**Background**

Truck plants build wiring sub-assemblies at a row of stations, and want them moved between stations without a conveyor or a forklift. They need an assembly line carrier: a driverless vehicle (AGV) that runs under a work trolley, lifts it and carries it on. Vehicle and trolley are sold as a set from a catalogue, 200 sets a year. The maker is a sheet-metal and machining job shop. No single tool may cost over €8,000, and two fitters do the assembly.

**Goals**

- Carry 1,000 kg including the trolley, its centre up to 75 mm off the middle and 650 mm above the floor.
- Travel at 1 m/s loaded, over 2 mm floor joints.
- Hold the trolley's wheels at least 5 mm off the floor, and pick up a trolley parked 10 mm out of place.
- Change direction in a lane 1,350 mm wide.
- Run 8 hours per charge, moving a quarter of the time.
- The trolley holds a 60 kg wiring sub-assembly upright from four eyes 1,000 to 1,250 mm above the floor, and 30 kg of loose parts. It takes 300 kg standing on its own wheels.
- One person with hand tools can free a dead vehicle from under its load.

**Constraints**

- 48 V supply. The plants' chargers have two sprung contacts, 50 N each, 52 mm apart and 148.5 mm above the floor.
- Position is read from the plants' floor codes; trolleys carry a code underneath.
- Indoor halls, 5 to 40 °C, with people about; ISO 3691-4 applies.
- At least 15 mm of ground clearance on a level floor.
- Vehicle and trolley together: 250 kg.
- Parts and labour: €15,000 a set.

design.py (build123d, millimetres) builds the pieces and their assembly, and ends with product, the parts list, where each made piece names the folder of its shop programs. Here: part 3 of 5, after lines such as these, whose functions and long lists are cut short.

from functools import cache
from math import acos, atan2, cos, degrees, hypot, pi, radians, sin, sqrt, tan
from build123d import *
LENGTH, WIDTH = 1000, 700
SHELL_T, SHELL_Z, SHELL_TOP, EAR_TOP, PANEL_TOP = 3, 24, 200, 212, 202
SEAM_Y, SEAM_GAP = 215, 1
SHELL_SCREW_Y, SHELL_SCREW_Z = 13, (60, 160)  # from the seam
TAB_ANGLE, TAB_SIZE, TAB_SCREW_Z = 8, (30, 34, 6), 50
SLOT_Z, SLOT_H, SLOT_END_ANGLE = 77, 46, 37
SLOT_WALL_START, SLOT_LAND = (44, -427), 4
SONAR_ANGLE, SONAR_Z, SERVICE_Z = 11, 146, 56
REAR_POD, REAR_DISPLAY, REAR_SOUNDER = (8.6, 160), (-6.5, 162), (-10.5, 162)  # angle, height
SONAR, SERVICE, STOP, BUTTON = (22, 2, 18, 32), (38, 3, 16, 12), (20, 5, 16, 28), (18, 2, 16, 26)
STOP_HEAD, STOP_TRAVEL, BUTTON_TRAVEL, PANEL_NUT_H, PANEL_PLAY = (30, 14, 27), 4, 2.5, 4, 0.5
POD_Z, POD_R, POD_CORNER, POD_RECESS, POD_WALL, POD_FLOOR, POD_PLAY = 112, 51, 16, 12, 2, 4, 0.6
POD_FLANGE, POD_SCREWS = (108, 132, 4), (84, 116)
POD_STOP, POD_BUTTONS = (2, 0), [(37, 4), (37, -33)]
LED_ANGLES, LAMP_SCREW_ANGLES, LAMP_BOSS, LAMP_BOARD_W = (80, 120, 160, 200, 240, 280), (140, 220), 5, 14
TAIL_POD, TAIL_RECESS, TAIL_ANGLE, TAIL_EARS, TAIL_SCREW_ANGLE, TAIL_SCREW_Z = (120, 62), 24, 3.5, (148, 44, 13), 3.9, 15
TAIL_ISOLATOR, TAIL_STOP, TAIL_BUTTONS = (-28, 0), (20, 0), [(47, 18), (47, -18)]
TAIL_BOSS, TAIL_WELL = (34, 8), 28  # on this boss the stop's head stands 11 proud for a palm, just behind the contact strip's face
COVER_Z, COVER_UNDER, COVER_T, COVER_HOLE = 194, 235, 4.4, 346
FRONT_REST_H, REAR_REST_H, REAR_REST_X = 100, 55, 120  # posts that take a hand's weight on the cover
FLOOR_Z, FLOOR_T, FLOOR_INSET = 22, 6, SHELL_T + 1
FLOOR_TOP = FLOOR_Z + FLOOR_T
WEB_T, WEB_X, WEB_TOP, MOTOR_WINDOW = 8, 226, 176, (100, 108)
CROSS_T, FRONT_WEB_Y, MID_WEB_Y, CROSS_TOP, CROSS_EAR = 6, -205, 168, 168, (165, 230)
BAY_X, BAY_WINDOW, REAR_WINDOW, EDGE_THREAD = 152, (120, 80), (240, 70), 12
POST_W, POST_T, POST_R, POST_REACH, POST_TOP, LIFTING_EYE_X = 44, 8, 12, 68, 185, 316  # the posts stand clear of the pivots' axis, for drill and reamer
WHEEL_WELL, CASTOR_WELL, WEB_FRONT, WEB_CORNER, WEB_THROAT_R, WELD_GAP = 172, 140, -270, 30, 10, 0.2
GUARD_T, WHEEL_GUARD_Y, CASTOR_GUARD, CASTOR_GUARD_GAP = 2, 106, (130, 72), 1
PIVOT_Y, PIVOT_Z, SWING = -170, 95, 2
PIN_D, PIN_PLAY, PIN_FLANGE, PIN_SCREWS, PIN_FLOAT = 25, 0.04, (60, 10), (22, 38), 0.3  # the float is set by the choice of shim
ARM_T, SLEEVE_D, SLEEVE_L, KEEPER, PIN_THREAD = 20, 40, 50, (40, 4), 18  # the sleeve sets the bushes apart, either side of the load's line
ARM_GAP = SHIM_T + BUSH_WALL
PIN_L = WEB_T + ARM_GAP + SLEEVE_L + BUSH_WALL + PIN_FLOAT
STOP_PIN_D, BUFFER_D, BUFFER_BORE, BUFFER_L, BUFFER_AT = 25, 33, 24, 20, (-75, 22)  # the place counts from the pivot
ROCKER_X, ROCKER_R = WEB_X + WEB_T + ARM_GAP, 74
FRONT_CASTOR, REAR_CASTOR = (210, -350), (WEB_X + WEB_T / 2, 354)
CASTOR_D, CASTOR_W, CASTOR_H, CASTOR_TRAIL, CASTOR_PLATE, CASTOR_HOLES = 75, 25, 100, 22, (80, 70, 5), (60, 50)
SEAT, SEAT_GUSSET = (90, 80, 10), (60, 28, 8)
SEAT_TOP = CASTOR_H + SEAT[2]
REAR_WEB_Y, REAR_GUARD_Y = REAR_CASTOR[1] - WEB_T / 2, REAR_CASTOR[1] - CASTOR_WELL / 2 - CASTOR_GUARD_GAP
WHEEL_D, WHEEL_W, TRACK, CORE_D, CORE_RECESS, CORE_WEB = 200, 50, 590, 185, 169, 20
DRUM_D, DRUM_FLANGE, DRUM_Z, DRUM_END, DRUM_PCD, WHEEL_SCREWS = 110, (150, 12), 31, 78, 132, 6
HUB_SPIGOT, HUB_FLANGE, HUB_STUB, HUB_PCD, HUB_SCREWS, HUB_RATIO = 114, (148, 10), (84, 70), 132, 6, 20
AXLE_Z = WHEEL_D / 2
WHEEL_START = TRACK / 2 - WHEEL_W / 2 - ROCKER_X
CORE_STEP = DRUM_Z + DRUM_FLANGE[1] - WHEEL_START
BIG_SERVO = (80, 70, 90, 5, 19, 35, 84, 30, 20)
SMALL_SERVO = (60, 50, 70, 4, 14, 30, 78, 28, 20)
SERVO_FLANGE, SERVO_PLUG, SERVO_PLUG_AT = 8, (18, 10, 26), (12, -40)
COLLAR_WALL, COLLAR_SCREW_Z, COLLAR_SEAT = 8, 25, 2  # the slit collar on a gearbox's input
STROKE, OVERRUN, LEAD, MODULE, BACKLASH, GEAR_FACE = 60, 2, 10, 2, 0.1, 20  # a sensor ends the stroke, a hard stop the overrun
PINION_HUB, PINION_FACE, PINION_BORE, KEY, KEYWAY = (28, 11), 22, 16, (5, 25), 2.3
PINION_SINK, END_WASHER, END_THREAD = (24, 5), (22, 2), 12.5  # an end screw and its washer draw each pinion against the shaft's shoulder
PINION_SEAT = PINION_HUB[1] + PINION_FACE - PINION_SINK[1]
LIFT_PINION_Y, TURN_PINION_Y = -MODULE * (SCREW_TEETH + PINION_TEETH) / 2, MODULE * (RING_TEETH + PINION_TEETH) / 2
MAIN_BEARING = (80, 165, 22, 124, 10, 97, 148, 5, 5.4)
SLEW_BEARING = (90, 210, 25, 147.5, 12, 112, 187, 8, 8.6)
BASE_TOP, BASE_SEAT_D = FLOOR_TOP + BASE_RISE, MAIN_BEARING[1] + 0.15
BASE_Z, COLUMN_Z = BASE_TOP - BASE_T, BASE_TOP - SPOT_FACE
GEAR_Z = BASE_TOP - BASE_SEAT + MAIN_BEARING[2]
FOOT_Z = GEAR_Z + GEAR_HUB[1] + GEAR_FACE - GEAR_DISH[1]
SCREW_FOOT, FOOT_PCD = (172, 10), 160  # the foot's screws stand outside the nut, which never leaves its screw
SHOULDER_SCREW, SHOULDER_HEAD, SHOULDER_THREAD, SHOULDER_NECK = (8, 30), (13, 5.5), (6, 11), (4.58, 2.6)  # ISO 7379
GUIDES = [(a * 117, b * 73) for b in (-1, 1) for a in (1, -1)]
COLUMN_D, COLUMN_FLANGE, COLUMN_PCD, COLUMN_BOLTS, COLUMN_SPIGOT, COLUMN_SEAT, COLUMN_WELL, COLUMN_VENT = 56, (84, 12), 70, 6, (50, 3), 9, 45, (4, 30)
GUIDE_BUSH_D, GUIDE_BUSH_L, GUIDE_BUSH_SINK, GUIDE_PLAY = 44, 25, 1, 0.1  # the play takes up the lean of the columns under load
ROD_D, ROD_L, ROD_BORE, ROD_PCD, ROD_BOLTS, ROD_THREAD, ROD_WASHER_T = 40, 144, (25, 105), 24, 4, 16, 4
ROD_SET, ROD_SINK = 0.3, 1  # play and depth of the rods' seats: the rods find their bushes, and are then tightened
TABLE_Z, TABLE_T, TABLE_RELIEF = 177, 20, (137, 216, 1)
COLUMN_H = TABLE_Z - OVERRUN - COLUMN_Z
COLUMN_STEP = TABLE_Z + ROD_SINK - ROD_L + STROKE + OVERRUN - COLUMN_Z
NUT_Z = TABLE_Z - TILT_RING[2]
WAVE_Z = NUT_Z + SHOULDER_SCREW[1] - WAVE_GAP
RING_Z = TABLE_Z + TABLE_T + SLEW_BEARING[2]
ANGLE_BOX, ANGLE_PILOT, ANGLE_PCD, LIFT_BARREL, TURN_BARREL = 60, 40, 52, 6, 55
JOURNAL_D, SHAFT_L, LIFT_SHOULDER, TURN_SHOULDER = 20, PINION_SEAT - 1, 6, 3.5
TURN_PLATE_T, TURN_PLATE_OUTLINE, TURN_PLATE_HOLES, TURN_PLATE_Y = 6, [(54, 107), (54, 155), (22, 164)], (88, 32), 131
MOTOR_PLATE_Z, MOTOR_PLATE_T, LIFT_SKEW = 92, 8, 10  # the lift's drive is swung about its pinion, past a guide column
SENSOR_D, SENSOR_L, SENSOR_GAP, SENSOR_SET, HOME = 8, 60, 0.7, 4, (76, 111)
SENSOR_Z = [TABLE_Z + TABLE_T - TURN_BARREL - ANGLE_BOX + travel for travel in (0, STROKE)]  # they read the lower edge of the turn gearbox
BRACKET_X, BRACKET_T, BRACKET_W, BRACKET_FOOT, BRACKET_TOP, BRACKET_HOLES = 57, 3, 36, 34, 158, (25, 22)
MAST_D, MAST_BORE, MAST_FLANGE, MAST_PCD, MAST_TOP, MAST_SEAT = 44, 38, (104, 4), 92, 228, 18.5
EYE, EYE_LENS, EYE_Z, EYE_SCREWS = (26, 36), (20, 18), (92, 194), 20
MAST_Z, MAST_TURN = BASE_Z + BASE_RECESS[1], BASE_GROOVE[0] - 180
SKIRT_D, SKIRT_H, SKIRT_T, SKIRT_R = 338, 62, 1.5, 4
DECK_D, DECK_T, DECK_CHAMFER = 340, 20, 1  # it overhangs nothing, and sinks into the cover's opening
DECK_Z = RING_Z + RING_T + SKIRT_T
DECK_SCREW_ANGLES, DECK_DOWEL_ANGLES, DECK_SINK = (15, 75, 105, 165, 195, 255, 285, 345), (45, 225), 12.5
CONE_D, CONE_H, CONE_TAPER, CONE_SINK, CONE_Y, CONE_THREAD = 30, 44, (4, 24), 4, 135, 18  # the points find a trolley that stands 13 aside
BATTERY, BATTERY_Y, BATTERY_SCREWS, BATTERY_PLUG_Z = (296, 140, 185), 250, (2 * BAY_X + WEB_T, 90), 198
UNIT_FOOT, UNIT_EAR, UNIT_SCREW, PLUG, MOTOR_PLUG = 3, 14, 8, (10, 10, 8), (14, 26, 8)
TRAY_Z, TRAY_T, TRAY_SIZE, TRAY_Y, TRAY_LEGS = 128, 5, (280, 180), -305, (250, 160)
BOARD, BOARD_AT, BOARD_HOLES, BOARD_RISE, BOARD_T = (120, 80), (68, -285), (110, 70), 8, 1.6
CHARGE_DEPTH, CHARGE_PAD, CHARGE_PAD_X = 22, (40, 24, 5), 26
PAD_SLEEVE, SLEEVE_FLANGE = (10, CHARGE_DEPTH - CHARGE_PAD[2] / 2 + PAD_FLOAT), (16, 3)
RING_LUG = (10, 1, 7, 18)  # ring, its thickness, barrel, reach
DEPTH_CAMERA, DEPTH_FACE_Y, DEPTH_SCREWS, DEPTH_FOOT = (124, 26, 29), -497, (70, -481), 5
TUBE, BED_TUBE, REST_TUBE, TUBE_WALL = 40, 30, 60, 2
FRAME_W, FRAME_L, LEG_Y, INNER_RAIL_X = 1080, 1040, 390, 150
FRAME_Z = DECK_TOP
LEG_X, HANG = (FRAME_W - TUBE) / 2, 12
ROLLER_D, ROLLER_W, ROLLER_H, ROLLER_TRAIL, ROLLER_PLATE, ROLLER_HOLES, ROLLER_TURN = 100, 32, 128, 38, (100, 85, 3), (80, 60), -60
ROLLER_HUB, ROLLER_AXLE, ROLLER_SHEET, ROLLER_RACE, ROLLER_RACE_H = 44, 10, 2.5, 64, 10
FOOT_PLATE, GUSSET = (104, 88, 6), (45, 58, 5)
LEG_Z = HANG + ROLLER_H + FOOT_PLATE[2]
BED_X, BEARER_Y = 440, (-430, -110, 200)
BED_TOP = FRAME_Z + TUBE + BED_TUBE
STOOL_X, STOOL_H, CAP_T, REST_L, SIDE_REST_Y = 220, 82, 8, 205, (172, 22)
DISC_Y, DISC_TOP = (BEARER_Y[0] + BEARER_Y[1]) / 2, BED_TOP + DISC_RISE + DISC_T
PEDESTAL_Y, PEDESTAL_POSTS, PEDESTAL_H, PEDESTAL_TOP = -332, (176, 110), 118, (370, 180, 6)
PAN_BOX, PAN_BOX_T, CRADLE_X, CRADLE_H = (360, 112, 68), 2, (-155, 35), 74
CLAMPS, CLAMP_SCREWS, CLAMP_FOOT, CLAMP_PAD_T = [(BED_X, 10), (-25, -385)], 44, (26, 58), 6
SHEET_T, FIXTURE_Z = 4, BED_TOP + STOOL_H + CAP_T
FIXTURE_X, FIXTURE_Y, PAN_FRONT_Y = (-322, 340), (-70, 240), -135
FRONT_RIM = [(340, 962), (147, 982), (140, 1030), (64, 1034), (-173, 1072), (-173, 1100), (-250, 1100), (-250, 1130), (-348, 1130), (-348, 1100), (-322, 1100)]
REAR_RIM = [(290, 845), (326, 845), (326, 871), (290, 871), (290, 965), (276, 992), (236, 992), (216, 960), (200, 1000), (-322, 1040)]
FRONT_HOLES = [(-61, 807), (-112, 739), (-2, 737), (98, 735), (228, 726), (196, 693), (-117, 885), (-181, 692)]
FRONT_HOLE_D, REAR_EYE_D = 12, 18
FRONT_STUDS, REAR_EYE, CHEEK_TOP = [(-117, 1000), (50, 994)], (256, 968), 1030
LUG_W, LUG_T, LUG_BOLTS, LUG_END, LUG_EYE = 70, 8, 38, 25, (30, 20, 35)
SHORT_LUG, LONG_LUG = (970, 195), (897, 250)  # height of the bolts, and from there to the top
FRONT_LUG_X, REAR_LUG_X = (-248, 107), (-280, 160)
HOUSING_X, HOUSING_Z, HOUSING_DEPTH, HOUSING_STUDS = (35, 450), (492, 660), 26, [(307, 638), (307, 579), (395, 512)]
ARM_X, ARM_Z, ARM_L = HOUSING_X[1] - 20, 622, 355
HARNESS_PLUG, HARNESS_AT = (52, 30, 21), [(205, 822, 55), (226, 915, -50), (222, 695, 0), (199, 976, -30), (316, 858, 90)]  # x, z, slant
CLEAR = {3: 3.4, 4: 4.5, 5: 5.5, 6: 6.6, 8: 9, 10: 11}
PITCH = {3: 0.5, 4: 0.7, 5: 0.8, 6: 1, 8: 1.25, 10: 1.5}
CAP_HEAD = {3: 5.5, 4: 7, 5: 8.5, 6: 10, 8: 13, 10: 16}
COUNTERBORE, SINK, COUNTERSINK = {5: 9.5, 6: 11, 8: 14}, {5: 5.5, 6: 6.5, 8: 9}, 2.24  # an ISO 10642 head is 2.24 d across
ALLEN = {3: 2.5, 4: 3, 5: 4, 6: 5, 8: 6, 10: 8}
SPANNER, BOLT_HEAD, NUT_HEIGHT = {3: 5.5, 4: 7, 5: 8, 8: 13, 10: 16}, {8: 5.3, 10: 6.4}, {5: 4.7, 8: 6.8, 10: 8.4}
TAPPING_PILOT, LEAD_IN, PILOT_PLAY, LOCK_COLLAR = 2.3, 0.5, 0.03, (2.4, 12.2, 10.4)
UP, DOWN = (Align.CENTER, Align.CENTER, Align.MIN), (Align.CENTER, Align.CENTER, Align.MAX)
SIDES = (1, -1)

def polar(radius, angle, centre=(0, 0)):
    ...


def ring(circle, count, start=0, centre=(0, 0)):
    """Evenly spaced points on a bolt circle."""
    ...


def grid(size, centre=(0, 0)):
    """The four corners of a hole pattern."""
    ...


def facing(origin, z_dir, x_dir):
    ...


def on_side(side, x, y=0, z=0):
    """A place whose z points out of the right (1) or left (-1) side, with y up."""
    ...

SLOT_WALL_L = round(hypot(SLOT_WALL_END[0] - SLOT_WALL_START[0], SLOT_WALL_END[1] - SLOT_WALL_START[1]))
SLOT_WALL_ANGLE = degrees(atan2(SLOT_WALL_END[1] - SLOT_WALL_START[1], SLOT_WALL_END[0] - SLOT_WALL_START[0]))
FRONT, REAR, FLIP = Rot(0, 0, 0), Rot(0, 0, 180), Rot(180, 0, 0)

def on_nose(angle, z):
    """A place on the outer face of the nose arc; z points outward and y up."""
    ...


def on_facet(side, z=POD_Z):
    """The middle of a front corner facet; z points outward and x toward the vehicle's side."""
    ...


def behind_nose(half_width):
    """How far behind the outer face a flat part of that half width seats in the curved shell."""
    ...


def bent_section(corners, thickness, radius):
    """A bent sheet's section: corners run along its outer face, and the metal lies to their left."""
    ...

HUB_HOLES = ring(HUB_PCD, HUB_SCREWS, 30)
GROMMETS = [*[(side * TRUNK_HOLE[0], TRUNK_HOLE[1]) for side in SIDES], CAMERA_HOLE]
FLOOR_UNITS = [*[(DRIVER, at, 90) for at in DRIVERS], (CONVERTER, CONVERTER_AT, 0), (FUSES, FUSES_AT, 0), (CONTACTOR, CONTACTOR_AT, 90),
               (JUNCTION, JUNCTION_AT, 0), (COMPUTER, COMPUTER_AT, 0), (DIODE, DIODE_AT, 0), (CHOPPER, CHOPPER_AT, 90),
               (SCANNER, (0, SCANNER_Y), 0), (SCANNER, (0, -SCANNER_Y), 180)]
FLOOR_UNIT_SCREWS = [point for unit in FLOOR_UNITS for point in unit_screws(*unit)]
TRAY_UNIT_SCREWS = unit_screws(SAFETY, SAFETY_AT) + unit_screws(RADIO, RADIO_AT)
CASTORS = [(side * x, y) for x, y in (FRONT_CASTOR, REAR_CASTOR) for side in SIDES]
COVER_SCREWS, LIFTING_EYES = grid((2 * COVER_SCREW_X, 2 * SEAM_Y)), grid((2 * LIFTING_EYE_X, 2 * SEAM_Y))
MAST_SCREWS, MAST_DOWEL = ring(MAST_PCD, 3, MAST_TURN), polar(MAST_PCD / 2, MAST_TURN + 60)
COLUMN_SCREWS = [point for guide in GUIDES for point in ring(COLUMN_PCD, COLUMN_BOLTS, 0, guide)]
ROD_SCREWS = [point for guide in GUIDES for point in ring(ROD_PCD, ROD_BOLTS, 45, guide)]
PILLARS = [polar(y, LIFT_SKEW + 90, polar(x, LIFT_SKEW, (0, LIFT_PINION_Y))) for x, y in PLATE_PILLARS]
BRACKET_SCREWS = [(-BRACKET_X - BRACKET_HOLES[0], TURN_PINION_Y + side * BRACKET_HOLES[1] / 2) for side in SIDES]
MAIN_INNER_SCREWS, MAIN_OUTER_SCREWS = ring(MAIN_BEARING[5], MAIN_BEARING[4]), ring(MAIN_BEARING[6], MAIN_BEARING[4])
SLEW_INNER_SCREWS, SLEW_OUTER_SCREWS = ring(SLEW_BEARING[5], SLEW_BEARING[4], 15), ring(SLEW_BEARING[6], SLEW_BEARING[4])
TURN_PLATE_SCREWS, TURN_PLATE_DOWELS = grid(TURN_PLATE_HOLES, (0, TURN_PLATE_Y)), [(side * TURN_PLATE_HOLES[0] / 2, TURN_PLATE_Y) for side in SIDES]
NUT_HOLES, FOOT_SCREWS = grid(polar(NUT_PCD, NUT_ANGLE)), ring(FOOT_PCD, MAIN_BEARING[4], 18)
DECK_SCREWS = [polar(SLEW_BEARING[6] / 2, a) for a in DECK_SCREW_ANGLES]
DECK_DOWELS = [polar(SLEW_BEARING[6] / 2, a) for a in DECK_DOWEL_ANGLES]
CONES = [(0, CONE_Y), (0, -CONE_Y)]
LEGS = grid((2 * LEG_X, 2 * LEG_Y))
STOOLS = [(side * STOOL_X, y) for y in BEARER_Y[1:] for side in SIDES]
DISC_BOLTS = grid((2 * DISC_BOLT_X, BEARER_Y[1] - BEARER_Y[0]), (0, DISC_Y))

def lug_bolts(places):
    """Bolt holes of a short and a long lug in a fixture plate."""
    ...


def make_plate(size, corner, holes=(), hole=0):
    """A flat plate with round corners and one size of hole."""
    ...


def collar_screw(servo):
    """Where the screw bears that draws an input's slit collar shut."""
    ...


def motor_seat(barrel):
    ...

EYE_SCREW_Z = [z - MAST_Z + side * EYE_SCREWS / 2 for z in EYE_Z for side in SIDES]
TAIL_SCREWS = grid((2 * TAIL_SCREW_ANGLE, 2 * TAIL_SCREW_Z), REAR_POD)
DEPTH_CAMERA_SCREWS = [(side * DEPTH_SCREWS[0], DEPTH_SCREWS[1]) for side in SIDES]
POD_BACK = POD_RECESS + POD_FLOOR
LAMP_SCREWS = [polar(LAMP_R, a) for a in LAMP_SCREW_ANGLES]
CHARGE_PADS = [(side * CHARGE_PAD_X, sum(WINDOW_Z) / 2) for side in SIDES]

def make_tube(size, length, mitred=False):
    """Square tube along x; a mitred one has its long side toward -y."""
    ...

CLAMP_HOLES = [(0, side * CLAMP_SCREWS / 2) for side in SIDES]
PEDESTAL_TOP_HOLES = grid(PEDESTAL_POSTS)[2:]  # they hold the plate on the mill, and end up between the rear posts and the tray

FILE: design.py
def make_pedestal_top():
    return make_plate(PEDESTAL_TOP, 6, PEDESTAL_TOP_HOLES, CLEAR[6])


def make_cradle():
    return make_tube(REST_TUBE, CRADLE_H)


def channel(width, height, thickness):
    return bent_section([(-width / 2, height), (-width / 2, 0), (width / 2, 0), (width / 2, height)], thickness, 1.5 * thickness)


def make_parts_tray():
    """Four walls folded up from one blank, with open corners."""
    length, width, height = PAN_BOX
    with BuildPart() as tray:
        with BuildSketch(Plane.YZ):
            add(channel(width, height, PAN_BOX_T))
        extrude(amount=length / 2 - 3 * PAN_BOX_T, both=True)
        with BuildSketch(Plane.XZ):
            add(channel(length, height, PAN_BOX_T))
        extrude(amount=width / 2 - 3 * PAN_BOX_T, both=True)
    return tray.part


def make_toggle_clamp():
    with BuildPart() as clamp:
        add(make_plate((*CLAMP_FOOT, UNIT_FOOT), 3, CLAMP_HOLES, CLEAR[4]))
        with BuildSketch(Plane.XZ):
            Polygon((-12, 3), (12, 3), (8, 32), (22, 66), (10, 70), (0, 46), (-34, 56), (-36, 46), (-8, 34), align=None)
        extrude(amount=7, both=True)
        with Locations(Pos(19, 0, 74) * Rot(0, 20, 0)):
            Cylinder(9, 26)
    return clamp.part


def make_roller_plate():
    floor = ROLLER_PLATE[2] + ROLLER_RACE_H + ROLLER_SHEET
    with BuildPart() as plate:
        Box(*ROLLER_PLATE, align=DOWN)
        fillet(plate.edges().filter_by(Axis.Z), 2.5 * ROLLER_PLATE[2])
        with Locations(*grid(ROLLER_HOLES)):
            Hole(CLEAR[8] / 2)
        with Locations((0, 0, -ROLLER_PLATE[2])):  # upper ball race
            Cone(0.46 * ROLLER_RACE, 0.36 * ROLLER_RACE, 0.45 * ROLLER_RACE_H, align=DOWN)
        Cylinder(ROLLER_AXLE / 2 + 1, floor + 0.2, align=DOWN)  # king pin, riveted under the fork
        with Locations((0, 0, -floor - 0.2)):
            Cone(0.6 * ROLLER_AXLE, 0.8 * ROLLER_AXLE + 1, 0.3 * ROLLER_AXLE, align=DOWN)
        Cylinder(0.8 * ROLLER_AXLE, ROLLER_PLATE[2], mode=Mode.SUBTRACT)
    return plate.part


ROLLER_AXIS = Pos(-ROLLER_TRAIL, 0, ROLLER_D / 2 - ROLLER_H) * Rot(90, 0, 0)


def make_roller_fork():
    top, outside = -ROLLER_PLATE[2] - ROLLER_RACE_H, ROLLER_HUB + 2 * ROLLER_SHEET
    with BuildPart() as fork:
        with BuildSketch(Plane.YZ):  # bent sheet: a crown and two legs
            with Locations((0, top - ROLLER_H)):
                RectangleRounded(outside, 2 * ROLLER_H, 2.5 * ROLLER_SHEET)
                RectangleRounded(ROLLER_HUB, 2 * ROLLER_H - 2 * ROLLER_SHEET, 1.5 * ROLLER_SHEET, mode=Mode.SUBTRACT)
        extrude(amount=2 * ROLLER_D, both=True)
        with BuildSketch(Plane.XZ):
            with Locations((-ROLLER_TRAIL, ROLLER_D / 2 - ROLLER_H)):
                Circle(1.3 * ROLLER_AXLE)
            with Locations((0, top - ROLLER_RACE_H / 2)):
                Rectangle(ROLLER_RACE, ROLLER_RACE_H)
            make_hull()
        extrude(amount=ROLLER_D, both=True, mode=Mode.INTERSECT)
        with Locations((0, 0, top)):  # lower ball race
            Cone(ROLLER_RACE / 2, 0.46 * ROLLER_RACE, 0.5 * ROLLER_RACE_H, align=UP)
            Cylinder(ROLLER_AXLE / 2 + 1.1, 3 * ROLLER_RACE_H, mode=Mode.SUBTRACT)
        with Locations(ROLLER_AXIS):
            Cylinder(ROLLER_AXLE / 2, outside + 1.6 * ROLLER_AXLE)
        for side in SIDES:  # bolt head and nut
            with BuildSketch(Plane((-ROLLER_TRAIL, side * outside / 2, ROLLER_D / 2 - ROLLER_H), (1, 0, 0), (0, side, 0))):
                RegularPolygon(0.8 * ROLLER_AXLE, 6, major_radius=False)
            extrude(amount=0.65 * ROLLER_AXLE)
    return fork.part


def make_roller_wheel():
    with BuildPart() as wheel:
        with Locations(ROLLER_AXIS):
            Cylinder(ROLLER_D / 2, ROLLER_W)
        fillet(wheel.edges().filter_by(GeomType.CIRCLE), 0.16 * ROLLER_W)
        with Locations(*[ROLLER_AXIS * Pos(0, 0, side * ROLLER_W / 2) for side in SIDES]):
            Cylinder(0.38 * ROLLER_D, 0.06 * ROLLER_W, mode=Mode.SUBTRACT)
            Cylinder(0.33 * ROLLER_D, 0.6 * ROLLER_W, mode=Mode.SUBTRACT)
        with Locations(ROLLER_AXIS):
            Cylinder(0.9 * ROLLER_AXLE + 2, ROLLER_HUB - 0.4)
            Hole(ROLLER_AXLE / 2 + 0.1)
    return wheel.part


# ================================================================ upright fixture

def make_fixture_plate(rim, holes):
    with BuildPart() as plate:
        with BuildSketch() as outline:
            Polygon((FIXTURE_X[0], FIXTURE_Z + SHEET_T), (rim[0][0], FIXTURE_Z + SHEET_T), *rim, align=None)
            fillet(outline.vertices().filter_by_position(Axis.Y, 900, 1200), 8)
            for points, size in holes:
                with Locations(*points):
                    Circle(size / 2, mode=Mode.SUBTRACT)
        extrude(amount=SHEET_T)
    return plate.part


def make_fixture_front():
    return make_fixture_plate(FRONT_RIM, [(FRONT_HOLES, FRONT_HOLE_D), (lug_bolts(FRONT_LUG_X) + FRONT_STUDS, CLEAR[10])])


def make_fixture_back():
    with BuildPart() as plate:
        add(make_fixture_plate(REAR_RIM, [([REAR_EYE], REAR_EYE_D), (lug_bolts(REAR_LUG_X), CLEAR[10]), ([at[:2] for at in HARNESS_AT], 4)]))
        with Locations((ARM_X - BED_TUBE / 2, ARM_Z)):  # a tongue carries the arm's far end
            Box(ARM_X - BED_TUBE / 2 - REAR_RIM[0][0], BED_TUBE, SHEET_T, align=(Align.MAX, Align.CENTER, Align.MIN))
    return plate.part


def make_fixture_pan():
    with BuildPart() as pan:
        with BuildSketch() as outline:
            with Locations((FIXTURE_X[0], PAN_FRONT_Y)):
                Rectangle(FIXTURE_X[1] - FIXTURE_X[0], FIXTURE_Y[1] + 10 - PAN_FRONT_Y, align=Align.MIN)
            fillet(outline.vertices(), 5)
            with Locations(*STOOLS):
                Circle(CLEAR[8] / 2, mode=Mode.SUBTRACT)
        extrude(amount=SHEET_T)
    return pan.part


def make_fixture_cheek():
    with BuildPart() as cheek:
        Box(FIXTURE_Y[1] - FIXTURE_Y[0] - 2 * SHEET_T, CHEEK_TOP - FIXTURE_Z - SHEET_T, SHEET_T, align=Align.MIN)
    return cheek.part


def make_lug(reach):
    """The origin lies between its two bolts."""
    with BuildPart() as lug:
        with BuildSketch() as outline:
            with Locations((0, -LUG_END)):
                Rectangle(LUG_W, reach + LUG_END, align=(Align.CENTER, Align.MIN))
            fillet(outline.vertices(), 6)
            with Locations((0, reach - LUG_EYE[2])):
                SlotOverall(*LUG_EYE[:2], rotation=90, mode=Mode.SUBTRACT)
            with GridLocations(LUG_BOLTS, 0, 2, 1):
                Circle(CLEAR[10] / 2, mode=Mode.SUBTRACT)
        extrude(amount=LUG_T)
    return lug.part


def make_short_lug():
    return make_lug(SHORT_LUG[1])


def make_long_lug():
    return make_lug(LONG_LUG[1])


HOUSING_MIDDLE = (sum(HOUSING_X) / 2, sum(HOUSING_Z) / 2)
HOUSING_HOLES = [(x - HOUSING_MIDDLE[0], HOUSING_MIDDLE[1] - z) for x, z in HOUSING_STUDS]


def make_fixture_housing():
    """A channel along x, with its face on z = 0."""
    with BuildPart() as housing:
        with BuildSketch(Plane.YZ):
            add(channel(HOUSING_Z[1] - HOUSING_Z[0], HOUSING_DEPTH, SHEET_T))
        extrude(amount=(HOUSING_X[1] - HOUSING_X[0]) / 2, both=True)
        with Locations(*HOUSING_HOLES):
            Hole(CLEAR[10] / 2)
    return housing.part


def make_fixture_arm():
    return make_tube(BED_TUBE, ARM_L)


def make_harness_plug():
    return make_plate(HARNESS_PLUG, 5, [(0, 0)], CLEAR[4])


# ================================================================ standard parts

@cache
def make_cap_screw(d, length):
    with BuildPart() as screw:
        Cylinder(CAP_HEAD[d] / 2, d, align=UP)
        Cylinder(d / 2, length, align=DOWN)
        chamfer(screw.edges().group_by(Axis.Z)[0] + screw.edges().group_by(Axis.Z)[-1], 0.08 * d)
        with BuildSketch(Plane.XY.offset(d)):
            RegularPolygon(ALLEN[d] / 2, 6, major_radius=False)
        extrude(amount=-0.55 * d, mode=Mode.SUBTRACT)
    return screw.part


@cache
def make_button_screw(d, length):
    with BuildPart() as screw:
        with BuildSketch(Plane.XZ):
            with BuildLine():
                Polyline((0.38 * d, 0.55 * d), (0, 0.55 * d), (0, -length), (0.4 * d, -length), (d / 2, 0.1 * d - length), (d / 2, 0), (0.95 * d, 0), (0.95 * d, 0.08 * d))
                ThreePointArc((0.95 * d, 0.08 * d), (0.7 * d, 0.36 * d), (0.38 * d, 0.55 * d))
            make_face()
        revolve(axis=Axis.Z)
        with BuildSketch(Plane.XY.offset(0.55 * d)):
            RegularPolygon(0.3 * d, 6, major_radius=False)
        extrude(amount=-0.35 * d, mode=Mode.SUBTRACT)
    return screw.part


@cache
def make_tapping_screw(length):
    with BuildPart() as screw:
        Cylinder(2.75, 2.4, align=UP)
        fillet(screw.edges().group_by(Axis.Z)[-1], 1)
        Cylinder(1.45, length - 2.3, align=DOWN)
        with Locations((0, 0, -length)):
            Cone(0.3, 1.45, 2.3, align=UP)
        with Locations((0, 0, 2.4)):
            Box(3, 0.6, 2.4, mode=Mode.SUBTRACT)
            Box(0.6, 3, 2.4, mode=Mode.SUBTRACT)
    return screw.part


@cache
def make_countersunk_screw(d, length):
    with BuildPart() as screw:
        Cone(d / 2, COUNTERSINK * d / 2, (COUNTERSINK - 1) * d / 2, align=DOWN)
        Cylinder(d / 2, length, align=DOWN)
        with BuildSketch():
            RegularPolygon(0.3 * d, 6, major_radius=False)
        extrude(amount=-0.4 * d, mode=Mode.SUBTRACT)
    return screw.part


def make_shoulder_screw():
    """The shoulder's end seats on z = 0."""
    (d, length), (head, height), (size, reach), (neck, width) = SHOULDER_SCREW, SHOULDER_HEAD, SHOULDER_THREAD, SHOULDER_NECK
    with BuildPart() as screw:
        Cylinder(d / 2, length, align=UP)
        Cylinder(neck / 2, width, align=DOWN)
        with Locations((0, 0, -width)):
            Cylinder(size / 2, reach - width, align=DOWN)
        with Locations((0, 0, length)):
            Cylinder(head / 2, height, align=UP)
        chamfer(screw.edges().group_by(Axis.Z)[0] + screw.edges().group_by(Axis.Z)[-1], LEAD_IN)
        with BuildSketch(Plane.XY.offset(length + height)):
            RegularPolygon(d / 4, 6, major_radius=False)
        extrude(amount=-0.6 * height, mode=Mode.SUBTRACT)
    return screw.part


def hexagon(d):
    with BuildSketch() as outline:
        RegularPolygon(SPANNER[d] / 2, 6, major_radius=False)
    return outline.sketch


@cache
def make_bolt(d, length):
    with BuildPart() as bolt:
        extrude(hexagon(d), amount=BOLT_HEAD[d])
        Cylinder(d / 2, length, align=DOWN)
        chamfer(bolt.edges().group_by(Axis.Z)[0], 0.6)
    return bolt.part


@cache
def make_nut(d, height=None):
    with BuildPart() as nut:
        extrude(hexagon(d), amount=height or NUT_HEIGHT[d])
        Hole(d / 2)
    return nut.part


@cache
def make_lock_nut(d):
    """A full-height nut with a nylon collar on top."""
    height, outside, top = LOCK_COLLAR
    with BuildPart() as nut:
        extrude(hexagon(d), amount=NUT_HEIGHT[d])
        with Locations((0, 0, NUT_HEIGHT[d])):
            Cone(outside / 2, top / 2, height, align=UP)
        Hole(d / 2)
    return nut.part


def make_standoff(d, length, stud):
    with BuildPart() as standoff:
        extrude(hexagon(d), amount=length)
        Cylinder(d / 2, stud, align=DOWN)
        with Locations((0, 0, length)):
            Hole(d / 2, 2 * d)
    return standoff.part


def make_dowel(d, length):
    with BuildPart() as dowel:
        Cylinder(d / 2, length, align=UP)
        chamfer(dowel.edges().filter_by(GeomType.CIRCLE), 0.1 * d)
    return dowel.part


# ================================================================ where each copy stands

def across(y):
    """A place for an upright plate: x to the right, y up, and z toward the nose."""
    return facing((0, y, 0), (0, -1, 0), (1, 0, 0))


def at_points(points, z=0):
    return [Pos(*point, z) for point in points]


def each(places, *steps):
    """Every place followed by every step; a step is a place or a list of them."""
    for step in steps:
        places = [place * move for place in places for move in (step if isinstance(step, list) else [step])]
    return places

def lifted(z):
    return Pos(0, 0, z + STROKE)


def spot(place, x=0, y=0, z=0):
    return [round(c, 3) for c in (place * Pos(x, y, z)).position]


def z_way(place):
    return [round(c, 6) for c in Plane(place).z_dir]


ORIGIN, ENDS, STANDING, LENGTHWISE = Pos(0, 0, 0), [FRONT, REAR], Rot(0, 90, 0), Rot(0, 0, 90)
PIVOTS = [on_side(side, WEB_X, PIVOT_Y, PIVOT_Z) for side in SIDES]
AXLES = [on_side(side, ROCKER_X, 0, AXLE_Z) for side in SIDES]
STOP_PINS = [pivot * Pos(way * BUFFER_AT[0], BUFFER_AT[1]) for pivot, way in zip(PIVOTS, SIDES)]
SWIVELS, TRAILING = at_points(CASTORS, CASTOR_H), Rot(0, 0, -90)
CROSS_WEBS = [across(FRONT_WEB_Y), across(MID_WEB_Y + CROSS_T)]
TABLE, DECK, MAST = lifted(TABLE_Z), lifted(DECK_Z), Pos(0, 0, MAST_Z) * Rot(0, 0, MAST_TURN)
BRACKET, NUT = Pos(-BRACKET_X, TURN_PINION_Y, BASE_TOP) * REAR, lifted(NUT_Z)
MOTOR_PLATE = Pos(0, LIFT_PINION_Y, MOTOR_PLATE_Z) * Rot(0, 0, LIFT_SKEW)
LIFT_BOX = MOTOR_PLATE * facing((0, 0, MOTOR_PLATE_T), (0, 0, -1), (-1, 0, 0))
TURN_BOX = TABLE * Pos(0, TURN_PINION_Y, TABLE_T)
OUTPUTS = [LIFT_BOX * Rot(0, 0, LIFT_SKEW - 90), TURN_BOX * Rot(0, 0, -90)]
PINIONS = [output * Pos(0, 0, shoulder) for output, shoulder in zip(OUTPUTS, (LIFT_SHOULDER, TURN_SHOULDER))]
INPUTS = [LIFT_BOX * motor_seat(LIFT_BARREL), TURN_BOX * motor_seat(TURN_BARREL)]
SMALL_MOTORS = [INPUTS[0] * Rot(0, 0, 90), INPUTS[1]]
LIFT_SENSORS = [on_side(1, -ANGLE_BOX / 2 - SENSOR_GAP, TURN_PINION_Y, z) for z in SENSOR_Z]
SENSOR_REACH = BRACKET_X - ANGLE_BOX / 2 - SENSOR_GAP
HOME_SENSOR = DECK * Pos(*HOME, -SKIRT_T - 0.8)
PODS = each(ENDS, [on_facet(side) for side in SIDES])
LAMP_BOARDS = each(PODS, Pos(0, 0, -POD_BACK - LAMP_BOSS - BOARD_T))
TAIL = REAR * on_nose(*REAR_POD)
STOPS = [*each(PODS[:2], Pos(*POD_STOP, -POD_RECESS)), TAIL * Pos(*TAIL_STOP, TAIL_BOSS[1] - TAIL_RECESS)]
BUTTONS = [pod * Pos(x, side * y, -POD_RECESS) for pod, side in zip(PODS, SIDES) for x, y in POD_BUTTONS] + each([TAIL], at_points(TAIL_BUTTONS, -TAIL_RECESS))
SONARS, SOCKET = [on_nose(side * SONAR_ANGLE, SONAR_Z) for side in SIDES], on_nose(0, SERVICE_Z)
ISOLATOR_AT, DISPLAY_AT, SOUNDER_AT = TAIL * Pos(*TAIL_ISOLATOR, -TAIL_RECESS), REAR * on_nose(*REAR_DISPLAY), REAR * on_nose(*REAR_SOUNDER)
PADS = each([facing((0, LENGTH / 2, 0), (0, 1, 0), (-1, 0, 0))], at_points(CHARGE_PADS, -CHARGE_PAD[2] / 2))
LUGS = each(PADS, Pos(0, 0, -PAD_SLEEVE[1] - SLEEVE_FLANGE[1]), Rot(0, 180, 0))
ON_FLOOR = [Pos(*at, FLOOR_TOP) * Rot(0, 0, turn) for _, at, turn in FLOOR_UNITS]
TRAY_TOP, ROOF_TOP = TRAY_Z + TRAY_T, SLOT_Z + SLOT_H + SHELL_T
RAIL_Z, BED_Z, ROLLER_Z = FRAME_Z + TUBE / 2, BED_TOP - BED_TUBE / 2, HANG + ROLLER_H
ROLLERS = at_points(LEGS, ROLLER_Z)
PEDESTAL_Z = DISC_TOP + PEDESTAL_H + PEDESTAL_TOP[2]
CRADLES = [(x, PEDESTAL_Y - (PEDESTAL_TOP[1] - REST_TUBE) / 2 + 2) for x in CRADLE_X]
LUG_FACES = [(across(FIXTURE_Y[0]), FRONT_LUG_X), (facing((0, FIXTURE_Y[1], 0), (0, 1, 0), (-1, 0, 0)), [-x for x in REAR_LUG_X])]
LUG_BOLT_PLACES = [face * Pos(*point, LUG_T) for face, places in LUG_FACES for point in lug_bolts(places)]
HOUSING = facing((HOUSING_MIDDLE[0], FIXTURE_Y[0] - HOUSING_DEPTH, HOUSING_MIDDLE[1]), (0, 1, 0), (1, 0, 0))
STUD_PLACES = [*each([across(FIXTURE_Y[0])], at_points(FRONT_STUDS)), *each([HOUSING], at_points(HOUSING_HOLES), FLIP)]
HARNESS = [across(FIXTURE_Y[1] - SHEET_T) * Pos(x, z) * Rot(0, 0, slant) for x, z, slant in HARNESS_AT]
TOGGLES = [Pos(*CLAMPS[0], BED_TOP + CLAMP_PAD_T), Pos(*CLAMPS[1], DISC_TOP)]
BED_RAILS = [Pos(side * BED_X, 0, BED_Z) * LENGTHWISE for side in SIDES]
RESTS = [Pos(BED_X + (BED_TUBE - REST_L) / 2, BEARER_Y[1], BED_TOP + REST_TUBE / 2),
         *[Pos(side * BED_X, y, BED_TOP + REST_TUBE / 2) * LENGTHWISE for side, y in zip(SIDES, SIDE_REST_Y)]]
ARM = Pos(ARM_X, FIXTURE_Y[0] - HOUSING_DEPTH + SHEET_T + ARM_L / 2, ARM_Z) * LENGTHWISE


def nut_behind(place, device):
    return place * Pos(0, 0, -behind_nose(device[2] / 2 + 2.5)) * FLIP


PLACES = {
    "Side web": [on_side(1, WEB_X), on_side(1, -WEB_X - WEB_T)],
    "Cross web": CROSS_WEBS,
    "Battery wall": [on_side(1, BAY_X), on_side(1, -BAY_X - WEB_T)],
    "Shell post": each(ENDS, [Pos(WIDTH / 2 - SHELL_T, side * SEAM_Y) for side in SIDES]),
    "Nose tab": each(ENDS, [on_nose(side * TAB_ANGLE, FLOOR_TOP) for side in SIDES], Pos(0, 0, -behind_nose(TAB_SIZE[0] / 2) - TAB_SIZE[2])),
    "Wheel guard": [Pos(x, 0, FLOOR_TOP) * across(WHEEL_GUARD_Y + GUARD_T) for x in (WEB_X + WEB_T, FLOOR_INSET - WIDTH / 2)],
    "Castor guard": [*[on_side(-side, CASTOR_WELL / 2 + CASTOR_GUARD_GAP - FRONT_CASTOR[0], FRONT_CASTOR[1], FLOOR_TOP) for side in SIDES],
                     *[Pos(side * REAR_CASTOR[0], 0, FLOOR_TOP) * across(REAR_GUARD_Y) for side in SIDES]],
    "Lifting eye": [Pos(x, y, POST_TOP) * Rot(0, 0, degrees(atan2(y, x))) for x, y in LIFTING_EYES],  # each ring lies in the plane of its sling
    "Eye nut": each(at_points(LIFTING_EYES, POST_TOP - POST_T), FLIP),
    "Grommet": each(CROSS_WEBS, at_points(GROMMETS))[:-1],
    "Pivot pin": PIVOTS,
    "Pin screw": each(PIVOTS, at_points(grid(PIN_SCREWS), SINK[6] - PIN_FLANGE[1]), FLIP),
    "Pivot shim": each(PIVOTS, Pos(0, 0, WEB_T)),
    "Pivot sleeve": each(PIVOTS, Pos(0, 0, WEB_T + ARM_GAP)),
    "Pivot bush": each(PIVOTS, [Pos(0, 0, WEB_T + ARM_GAP) * FLIP, Pos(0, 0, WEB_T + ARM_GAP + SLEEVE_L)]),
    "Keeper washer": each(PIVOTS, Pos(0, 0, PIN_L)),
    "Keeper screw": each(PIVOTS, Pos(0, 0, PIN_L + KEEPER[1])),
    "Stop pin": STOP_PINS,
    "Buffer": each(STOP_PINS, Pos(0, 0, WEB_T)),
    "Rocker": [on_side(1, ROCKER_X), on_side(1, -ROCKER_X - ARM_T)],
    "Castor seat": SWIVELS,
    "Seat gusset": [facing((side * ROCKER_X, FRONT_CASTOR[1] - side * SEAT_GUSSET[2] / 2, SEAT_TOP), (0, side, 0), (-side, 0, 0)) for side in SIDES],
    "Castor fork": each(SWIVELS, TRAILING),
    "Castor wheels": each(SWIVELS, TRAILING * Pos(-CASTOR_TRAIL, 0, CASTOR_D / 2 - CASTOR_H) * Rot(90, 0, 0)),
    "Castor screw": each(SWIVELS, at_points(grid(CASTOR_HOLES), -CASTOR_PLATE[2]), FLIP),
    "Hub screw": each(AXLES, at_points(HUB_HOLES, ARM_T + HUB_FLANGE[1] - SINK[6])),
    "Drive motor screw": each(AXLES, at_points(ring(BIG_SERVO[2], 4, 45), -SERVO_FLANGE), FLIP),
    "Wheel core": each(AXLES, Pos(0, 0, WHEEL_START)),
    "Wheel screw": each(AXLES, at_points(ring(DRUM_PCD, WHEEL_SCREWS), WHEEL_START + CORE_STEP + CORE_WEB)),
    "Code camera": [MAST * Pos(0, 0, EYE_Z[0] - MAST_Z) * FLIP, MAST * Pos(0, 0, EYE_Z[1] - MAST_Z)],
    "Camera screw": [MAST * facing((MAST_SEAT, 0, z), (1, 0, 0), (0, 1, 0)) for z in EYE_SCREW_Z],
    "Mast screw": each(at_points(MAST_SCREWS, MAST_Z - MAST_FLANGE[1]), FLIP),
    "Main bearing screw": at_points(MAIN_OUTER_SCREWS, GEAR_Z - MAIN_BEARING[8]),
    "Gear screw": at_points(MAIN_INNER_SCREWS, FOOT_Z - SINK[5]),
    "Foot screw": at_points(FOOT_SCREWS, FOOT_Z + SCREW_FOOT[1]),
    "Guide column": at_points(GUIDES, COLUMN_Z),
    "Guide bush": each(at_points(GUIDES, COLUMN_Z), [Pos(0, 0, COLUMN_STEP + GUIDE_BUSH_SINK), Pos(0, 0, COLUMN_H - GUIDE_BUSH_L - GUIDE_BUSH_SINK)]),
    "Column screw": at_points(COLUMN_SCREWS, COLUMN_Z + COLUMN_FLANGE[1]),
    "Guide rod": each([TABLE], at_points(GUIDES, ROD_SINK)),
    "Rod washer": each([TABLE], at_points(GUIDES, TABLE_T)),
    "Rod screw": each([TABLE], at_points(ROD_SCREWS, TABLE_T + ROD_WASHER_T)),
    "Motor pillar": at_points(PILLARS, COLUMN_Z),
    "Pillar screw": at_points(PILLARS, MOTOR_PLATE_Z + MOTOR_PLATE_T),
    "Lift gearbox screw": each([LIFT_BOX], at_points(ring(ANGLE_PCD, 4, 45), MOTOR_PLATE_T)),
    "Turn gearbox screw": each([TURN_BOX], at_points(ring(ANGLE_PCD, 4, 45), TURN_PLATE_T)),
    "Turn plate screw": each([TABLE], at_points(TURN_PLATE_SCREWS, TABLE_T + TURN_PLATE_T)),
    "Turn plate dowel": each([TABLE], at_points(TURN_PLATE_DOWELS, TABLE_T - 10)),
    "Key": each(PINIONS, facing((PINION_BORE / 2 - 3, 0, SHAFT_L / 2), (1, 0, 0), (0, 0, 1))),
    "Pinion": PINIONS,
    "End washer": each(PINIONS, Pos(0, 0, PINION_SEAT)),
    "End screw": each(PINIONS, Pos(0, 0, PINION_SEAT + END_WASHER[1])),
    "Servo screw": each(SMALL_MOTORS, at_points(ring(SMALL_SERVO[2], 4, 45), -SERVO_FLANGE), FLIP),
    "Bracket screw": at_points(BRACKET_SCREWS, BASE_TOP + BRACKET_T),
    "Proximity sensor": [*LIFT_SENSORS, HOME_SENSOR],
    "Sensor nut": [*each(LIFT_SENSORS, [Pos(0, 0, -SENSOR_REACH), Pos(0, 0, -SENSOR_REACH - BRACKET_T) * FLIP]), TABLE * Pos(*HOME, TABLE_T)],
    "Nut screw": each([NUT], at_points(NUT_HOLES)),
    "Wave washer": each([lifted(WAVE_Z)], at_points(NUT_HOLES)),
    "Slew screw": at_points(SLEW_INNER_SCREWS, RING_Z + STROKE - SLEW_BEARING[8]),
    "Ring gear screw": each([TABLE], at_points(SLEW_OUTER_SCREWS, TABLE_T + SLEW_BEARING[8]), FLIP),
    "Deck dowel": each([DECK], at_points(DECK_DOWELS, -10)),
    "Deck screw": each([DECK], at_points(DECK_SCREWS, DECK_T - DECK_SINK)),
    "Deck pad": each([DECK], Pos(0, 0, DECK_T), [Rot(0, 0, 45 + 90 * k) for k in range(4)]),
    "Locating cone": each([DECK], at_points(CONES, DECK_T - CONE_SINK)),
    "Cone screw": each([DECK], at_points(CONES), FLIP),
    "Side panel": [on_side(side, WIDTH / 2 - SHELL_T) for side in SIDES],
    "Flank strip": [on_side(side, WIDTH / 2) for side in SIDES],
    "Shell screw": [*[on_side(side, WIDTH / 2, y + way * SHELL_SCREW_Y, z) for side in SIDES for y in (-SEAM_Y, SEAM_Y) for way in SIDES for z in SHELL_SCREW_Z],
                    *each(ENDS, [on_nose(side * TAB_ANGLE, TAB_SCREW_Z) for side in SIDES])],
    "Slot shelf": each(ENDS, [Pos(0, 0, SLOT_Z - SHELL_T), Pos(0, 0, SLOT_Z + SLOT_H)]),
    "Slot wall": each(ENDS, [Pos(side * SLOT_WALL_START[0], SLOT_WALL_START[1], SLOT_Z) * Rot(0, 0, side * SLOT_WALL_ANGLE) * Rot(90, 0, 0)
                             * Pos((side - 1) * SLOT_WALL_L / 2, 0, -SHELL_T) for side in SIDES]),
    "Cover standoff": at_points(COVER_SCREWS, POST_TOP),
    "Cover screw": at_points(COVER_SCREWS, COVER_UNDER + COVER_T),
    "Lamp pod": PODS[2:],
    "Pod screw": each(PODS, at_points(grid(POD_SCREWS))),
    "Tail pod screw": [REAR * on_nose(*at) for at in TAIL_SCREWS],
    "Lamp lens": each(PODS, Pos(0, 0, -POD_RECESS)),
    "Lamp board": LAMP_BOARDS,
    "Lamp screw": each(LAMP_BOARDS, at_points(LAMP_SCREWS), FLIP),
    "Stop nut": each(STOPS, Pos(0, 0, -POD_FLOOR), FLIP),
    "Button nut": each(BUTTONS[:5], Pos(0, 0, -POD_FLOOR), FLIP),
    "Sonar": SONARS,
    "Sonar nut": [nut_behind(place, SONAR) for place in SONARS],
    "Depth camera screw": at_points(DEPTH_CAMERA_SCREWS, ROOF_TOP + DEPTH_FOOT),
    "Charge block screw": each([REAR], at_points(DEPTH_CAMERA_SCREWS, ROOF_TOP + DEPTH_FOOT)),
    "Charge pad": PADS,
    "Pad screw": each(PADS, Pos(0, 0, CHARGE_PAD[2])),
    "Pad sleeve": PADS,
    "Ring lug": LUGS,
    "Lug nut": each(LUGS, Pos(0, 0, RING_LUG[1])),
    "Servo driver": ON_FLOOR[:4],
    "Laser scanner": ON_FLOOR[11:],
    "Unit screw": at_points(FLOOR_UNIT_SCREWS, FLOOR_TOP + UNIT_FOOT),
    "Battery screw": at_points(grid(BATTERY_SCREWS, (0, BATTERY_Y)), WEB_TOP + UNIT_FOOT),
    "Panel standoff": at_points(grid(TRAY_LEGS, (0, TRAY_Y)), FLOOR_TOP),
    "Front cover rest": at_points(grid(TRAY_LEGS, (0, TRAY_Y)), TRAY_TOP),
    "Rear cover rest": [Pos(side * REAR_REST_X, REAR_WEB_Y + WEB_T / 2, WEB_TOP) for side in SIDES],
    "Controller screw": at_points(TRAY_UNIT_SCREWS, TRAY_TOP + UNIT_FOOT),
    "Board standoff": at_points(grid(BOARD_HOLES, BOARD_AT), TRAY_TOP),
    "Board screw": at_points(grid(BOARD_HOLES, BOARD_AT), TRAY_TOP + BOARD_RISE + BOARD_T),
    "Side rail": each(ENDS, Pos(LEG_X, 0, RAIL_Z) * LENGTHWISE),
    "End rail": each(ENDS, Pos(0, (TUBE - FRAME_L) / 2, RAIL_Z)),
    "Inner rail": each(ENDS, Pos(INNER_RAIL_X, 0, RAIL_Z) * LENGTHWISE),
    "Cross rail": [place for y in (LEG_Y, INNER_RAIL_X) for place in at_points(grid((LEG_X + INNER_RAIL_X, 2 * y)), RAIL_Z)],
    "Leg": each(at_points(LEGS, (FRAME_Z + LEG_Z) / 2), STANDING),
    "Leg gusset": [Pos(x, y, FRAME_Z) * Rot(0, 0, turn) * Pos(TUBE / 2, -GUSSET[2] / 2) * Rot(-90, 0, 0) for x, y in LEGS for turn in (90, -90, 180 if x > 0 else 0)],
    "Foot plate": ROLLERS,
    "Trolley castor fork": each(ROLLERS, Rot(0, 0, ROLLER_TURN)),
    "Foot bolt": each(ROLLERS, at_points(grid(ROLLER_HOLES), FOOT_PLATE[2])),
    "Foot nut": each(ROLLERS, at_points(grid(ROLLER_HOLES), -ROLLER_PLATE[2]), FLIP),
    "Bed rail": BED_RAILS,
    "Rail plug": each(BED_RAILS, [on_side(side, FRAME_L / 2) for side in SIDES]),
    "Rest plug": each(RESTS, [on_side(side, REST_L / 2) for side in SIDES]),
    "Bed bearer": [Pos(0, y, BED_Z) for y in BEARER_Y],
    "Stool": each(at_points(STOOLS, BED_TOP + STOOL_H / 2), STANDING),
    "Cap plate": at_points(STOOLS, BED_TOP + STOOL_H),
    "Cradle cap": at_points(CRADLES, PEDESTAL_Z + CRADLE_H),
    "Side rest": RESTS,
    "Pedestal boss": at_points(DISC_BOLTS, BED_TOP),
    "Pedestal bolt": at_points(DISC_BOLTS, DISC_TOP),
    "Pedestal post": each(at_points(grid(PEDESTAL_POSTS, (0, PEDESTAL_Y)), DISC_TOP + PEDESTAL_H / 2), STANDING),
    "Cradle": each(at_points(CRADLES, PEDESTAL_Z + CRADLE_H / 2), STANDING),
    "Toggle clamp": TOGGLES,
    "Clamp screw": each(TOGGLES, at_points(CLAMP_HOLES, UNIT_FOOT)),
    "Fixture screw": at_points(STOOLS, FIXTURE_Z + SHEET_T),
    "Short lug": [face * Pos(places[0], SHORT_LUG[0]) for face, places in LUG_FACES],
    "Long lug": [face * Pos(places[1], LONG_LUG[0]) for face, places in LUG_FACES],
    "Lug bolt": LUG_BOLT_PLACES,
    "Stud bolt": STUD_PLACES,
    "Fixture nut": each(LUG_BOLT_PLACES, Pos(0, 0, -LUG_T - SHEET_T), FLIP) + each(STUD_PLACES, Pos(0, 0, -SHEET_T), FLIP),
    "Harness screw": each(HARNESS, Pos(0, 0, HARNESS_PLUG[2])),
}


# ================================================================ words for the product

def named(name, *numbers):
    """Copies of a piece: those numbered, or all."""
    return [f"{name}-{k}" for k in numbers or range(1, len(PLACES.get(name, [ORIGIN])) + 1)]


def share(name, part, parts):
    """The numbers of the copies that belong to one of several equal groups."""
    count = len(PLACES[name]) // parts
    return range(count * (part - 1) + 1, count * part + 1)


def all_of(*names):
    return [copy for name in names for copy in named(name)]


def put(copies, way=(0, 0, 1), travel=250):
    return [{"put": copies, "from": list(way), "travel": travel}]


def fit(name, travel, numbers=()):
    """Steps that bring copies in along their own z; a negative travel brings them from below."""
    ways = {}
    for k in numbers or range(1, len(PLACES[name]) + 1):
        ways.setdefault(tuple(c if travel > 0 else -c for c in z_way(PLACES[name][k - 1])), []).append(f"{name}-{k}")
    return [step for way, copies in ways.items() for step in put(copies, way, abs(travel))]


def along(copies, *moves):
    """A step with several straight moves, given from the copies' place outward."""
    return [{"put": copies, "path": [list(move) for move in moves]}]


def aside(name, steps, way=(0, 0, 1), travel=250):
    return [{"group": name, "steps": steps}, *put([f"@{name}"], way, travel)]


def back(place):
    return [-c for c in z_way(place)]


def joined(how, first, second):
    """Joins between two lists of copies; a shorter list serves several of the longer in turn."""
    count = max(len(first), len(second))
    return [[first[k * len(first) // count], second[k * len(second) // count], how] for k in range(count)]


def made(material, finish, *names):
    return {name: {"folder": name.lower().replace(" ", "_"), "material": material, "finish": finish} for name in names}


def standard(size, *names):
    return {name: {"bought": size} for name in names}


def bought(name, material, finish, grams, threads=()):
    return {"bought": name, "material": material, "finish": finish, "grams": grams, **({"threads": list(threads)} if threads else {})}


def thread(d, places, length, male=False, pitch=None):
    """Threads that start at each place and run down its z."""
    return [{"male": male, "d": d, "pitch": pitch or PITCH[d], "from": spot(place), "to": spot(place, z=-length)} for place in places]


def panel_unit(piece, nut, name, device, finish, grams):
    return {piece: bought(name, "PA6", finish, grams, thread(device[2], [ORIGIN], 12, True, 1)),
            nut: bought(name, "PA6", "grey plastic", 2, thread(device[2], [Pos(0, 0, PANEL_NUT_H)], PANEL_NUT_H, pitch=1))}


def servo_unit(piece, name, grams):
    finishes = ("black paint", "steel", "black paint", "black plastic")
    return {f"{piece} {part}": bought(name, "steel", finish, mass) for part, finish, mass in zip(("stator", "rotor", "brake", "encoder"), finishes, grams)}


def input_unit(piece, name, servo, grams):
    tapped = thread(4, [collar_screw(servo) * Pos(0, 0, -COLLAR_SEAT - 0.5)], 8)
    return {f"{piece} input": bought(name, "steel", "steel", grams, tapped),
            f"{piece} collar screw": bought(name, "steel", "blackened steel", 2, thread(4, [ORIGIN], 10, True))}


def angle_unit(piece, name, barrel, shoulder, grams):
    holes = thread(5, at_points(ring(ANGLE_PCD, 4, 45)), 12) + thread(4, each([motor_seat(barrel)], at_points(ring(SMALL_SERVO[2], 4, 45)), FLIP), 10)
    end = thread(5, [Pos(0, 0, shoulder + SHAFT_L)], END_THREAD)
    return {f"{piece} gearbox": bought(name, "aluminium", "aluminium", grams[0], holes), f"{piece} output": bought(name, "steel", "steel", grams[1], end),
            **input_unit(piece, name, SMALL_SERVO, 120)}


def bearing_unit(piece, bearing, rating, grams, tapped):
    bore, outside, width, _, count, circle, _, screw, _ = bearing
    name = f"bolted crossed roller bearing {bore} x {outside} x {width}, static {rating} kN"
    return {f"{piece} outer ring": bought(name, "steel", "steel", grams[0]),
            f"{piece} inner ring": bought(name, "steel", "steel", grams[1], thread(screw, at_points(ring(circle, count), width), width) if tapped else ())}


def standoff(d, length, stud, grams):
    return bought(f"brass hexagon standoff M{d} x {length} with a stud of {stud}", "brass", "brass", grams,
                  thread(d, [ORIGIN], stud, True) + thread(d, [Pos(0, 0, length)], 2 * d))


def hinge(name, on, place, **more):
    return {"name": name, "type": "hinge", "on": on, "moves": name, "at": spot(place), "axis": z_way(place), **more}


def slide(name, on, place, travel, **more):
    return {"name": name, "type": "slide", "on": on, "moves": name, "at": spot(place), "axis": z_way(place), "range": travel, **more}


def motor(name, k):
    return [f"{name} {part}-{k}" for part in ("stator", "brake", "encoder")]


def hung(name, k, steps):
    """An arm with its bushes comes down beside its web, and slides over the stop pin."""
    out = [(BUFFER_L - 1) * c for c in z_way(PIVOTS[k - 1])]
    return [{"group": name, "steps": [*steps, *fit("Pivot bush", 15, share("Pivot bush", k, 2))]}, *along([f"@{name}"], out, (0, 0, 250))]


def rocker_steps(k):
    return [*put(named("Rocker", k)), *fit("Pivot sleeve", 30, [k]), *put(named("Castor seat", k), (0, 0, -1), 30), *put(named("Seat gusset", k), back(AXLES[k - 1]), 70)]


def drive_steps(k):
    """Gearbox and motor go in from the side as one unit, and the wheel after them; they are changed the same way."""
    out = z_way(AXLES[k - 1])
    unit = [*put([f"Hub {part}-{k}" for part in ("housing", "drum", "input", "collar screw")]),
            *put([*motor("Drive motor", k), f"Drive motor rotor-{k}"], back(AXLES[k - 1]), 40), *fit("Drive motor screw", 20, share("Drive motor screw", k, 2))]
    wheel = [*put(named("Wheel core", k)), {"put": named("Wheel tread", k), "in_place": "poured"}]  # the melt is shot round the core, and sets there
    return [*aside(f"drive unit {k}", unit, out, 260), *fit("Hub screw", 120, share("Hub screw", k, 2)),
            *aside(f"wheel {k}", wheel, out, 120), *fit("Wheel screw", 80, share("Wheel screw", k, 2))]


def castor_steps(k):
    return [*put([f"Castor {part}-{k}" for part in ("plate", "fork", "wheels")], (0, 0, -1), 110), *fit("Castor screw", 100, share("Castor screw", k, 4))]


def gearmotor_steps(k, axis):
    """A right-angle gearbox on its plate, with key, pinion and motor."""
    return [*put([f"{axis} {part}-1" for part in ("gearbox", "input", "collar screw", "output")], back(OUTPUTS[k - 1]), 60), *fit(f"{axis} gearbox screw", 30),
            *fit("Key", 4, [k]), *fit("Pinion", 45, [k]), *fit("End washer", 8, [k]), *fit("End screw", 18, [k]),
            *put([*motor("Servo", k), f"Servo rotor-{k}"], back(SMALL_MOTORS[k - 1]), 40), *fit("Servo screw", 20, share("Servo screw", k, 2))]


def pod_steps(k, pod):
    """A corner pod with its lamp; a front one also has a stop button and two push buttons."""
    out, steps = z_way(PODS[k - 1]), [*put([pod]), *fit("Lamp lens", 15, [k]), *fit("Lamp board", -15, [k]), *fit("Lamp screw", 10, share("Lamp screw", k, 4))]
    if k <= 2:
        steps += [*put([f"Stop button-{k}", f"Stop head-{k}"], out, 45), *fit("Stop nut", 30, [k])]
        for n in (2 * k - 1, 2 * k):
            steps += [*put([f"Push button-{n}", f"Button cap-{n}"], out, 45), *fit("Button nut", 30, [n])]
    return [*aside(f"pod {k}", steps, back(PODS[k - 1]), 25), *fit("Pod screw", 15, share("Pod screw", k, 4))]

def panel_steps(place, copies, nut):
    return [*put(copies, z_way(place), 80), *put([nut], back(place), 55)]


def slot_steps(k):
    """Floor, walls and roof of a scanner's slot, welded into their shell."""
    inward = (0, SIDES[k - 1], 0)
    return [*put(named("Slot shelf", 2 * k - 1), inward, 120), *put(named("Slot wall", 2 * k - 1, 2 * k), travel=150), *put(named("Slot shelf", 2 * k), inward, 120)]


def tail_pod_steps():
    steps = [*put(["Tail pod-1"]), *panel_steps(ISOLATOR_AT, ["Isolator-1", "Isolator knob-1"], "Isolator nut-1"),
             *panel_steps(BUTTONS[4], ["Push button-5", "Button cap-5"], "Button nut-5"), *panel_steps(BUTTONS[5], ["Tow switch-1", "Tow cap-1"], "Tow nut-1"),
             *panel_steps(STOPS[2], ["Stop button-3", "Stop head-3"], "Stop nut-3")]
    return [*aside("tail pod", steps, back(TAIL), 35), *fit("Tail pod screw", 15)]


# ================================================================ cables, but for the fixture's harness

BEND = 3.3  # bend radius, in cable diameters
LOOP_X, LOOP_Y, LOOP_Z, LOOP_R, LOOP_ARC = 221, (122, 133), 130, 40, 60  # the turn motor's two loops end in an arc that rises to the side web
RED_WIRE, BLACK_WIRE, MOTOR_WIRE, SIGNAL_WIRE = "red rubber", "black rubber", "orange rubber", "grey rubber"


def run(body, d, corners):
    """Points and headings along straight runs with round bends."""
    corners = [Vector(*corner) for corner in corners]
    ways = [(b - a).normalized() for a, b in zip(corners, corners[1:])]
    points = [(corners[0], ways[0])]
    for corner, before, after in zip(corners[1:], ways, ways[1:]):
        reach = BEND * d * tan(radians(before.get_angle(after)) / 2)
        points += [(corner - before * reach, before), (corner + after * reach, after)]
    return [[body, [round(c, 2) for c in point], [round(c, 4) for c in way]] for point, way in [*points, (corners[-1], ways[-1])]]


def lead(d, finish, *corners, body="chassis", moving=None):
    """A cable; one that starts with a run on a moving body hangs free from there to its first corner."""
    return {"d": d, "finish": finish, "through": (run(moving[0], d, moving[1:]) if moving else []) + run(body, d, corners)}


def hanging_lead(d, finish, plug, y, *corners):
    """A cable that hangs from a plug on the lift, and turns up to its tie on the side web."""
    (x, z), (dx, dz) = polar(LOOP_R, -LOOP_ARC), polar(1, 90 - LOOP_ARC)
    loop = [["lift", [round(c, 2) for c in plug], [1, 0, 0]],
            ["chassis", [round(c, 2) for c in (LOOP_X - LOOP_R + x, y, LOOP_Z + z)], [round(c, 4) for c in (dx, 0, dz)]]]
    return {"d": d, "finish": finish, "through": loop + run("chassis", d, [(LOOP_X, y, LOOP_Z), *corners])}


def plugs(place, height, layout):
    return {name: spot(place, *point, height) for name, point in layout.items()}


def rise(plug, z, shift=0):
    """Straight up from a plug; two leads share a plug by a shift each way."""
    return [(plug[0], plug[1] + shift, plug[2]), (plug[0], plug[1] + shift, z)]


def drop(plug, z, shift=0):
    return rise(plug, z, shift)[::-1]


def tail(place, depth, out, z=None, at=(0, 0)):
    """Out of the back of a panel device, and then up to z."""
    corners = [spot(place, *at, -depth), spot(place, *at, -depth - out)]
    return corners + [(*corners[1][:2], z)] if z else corners
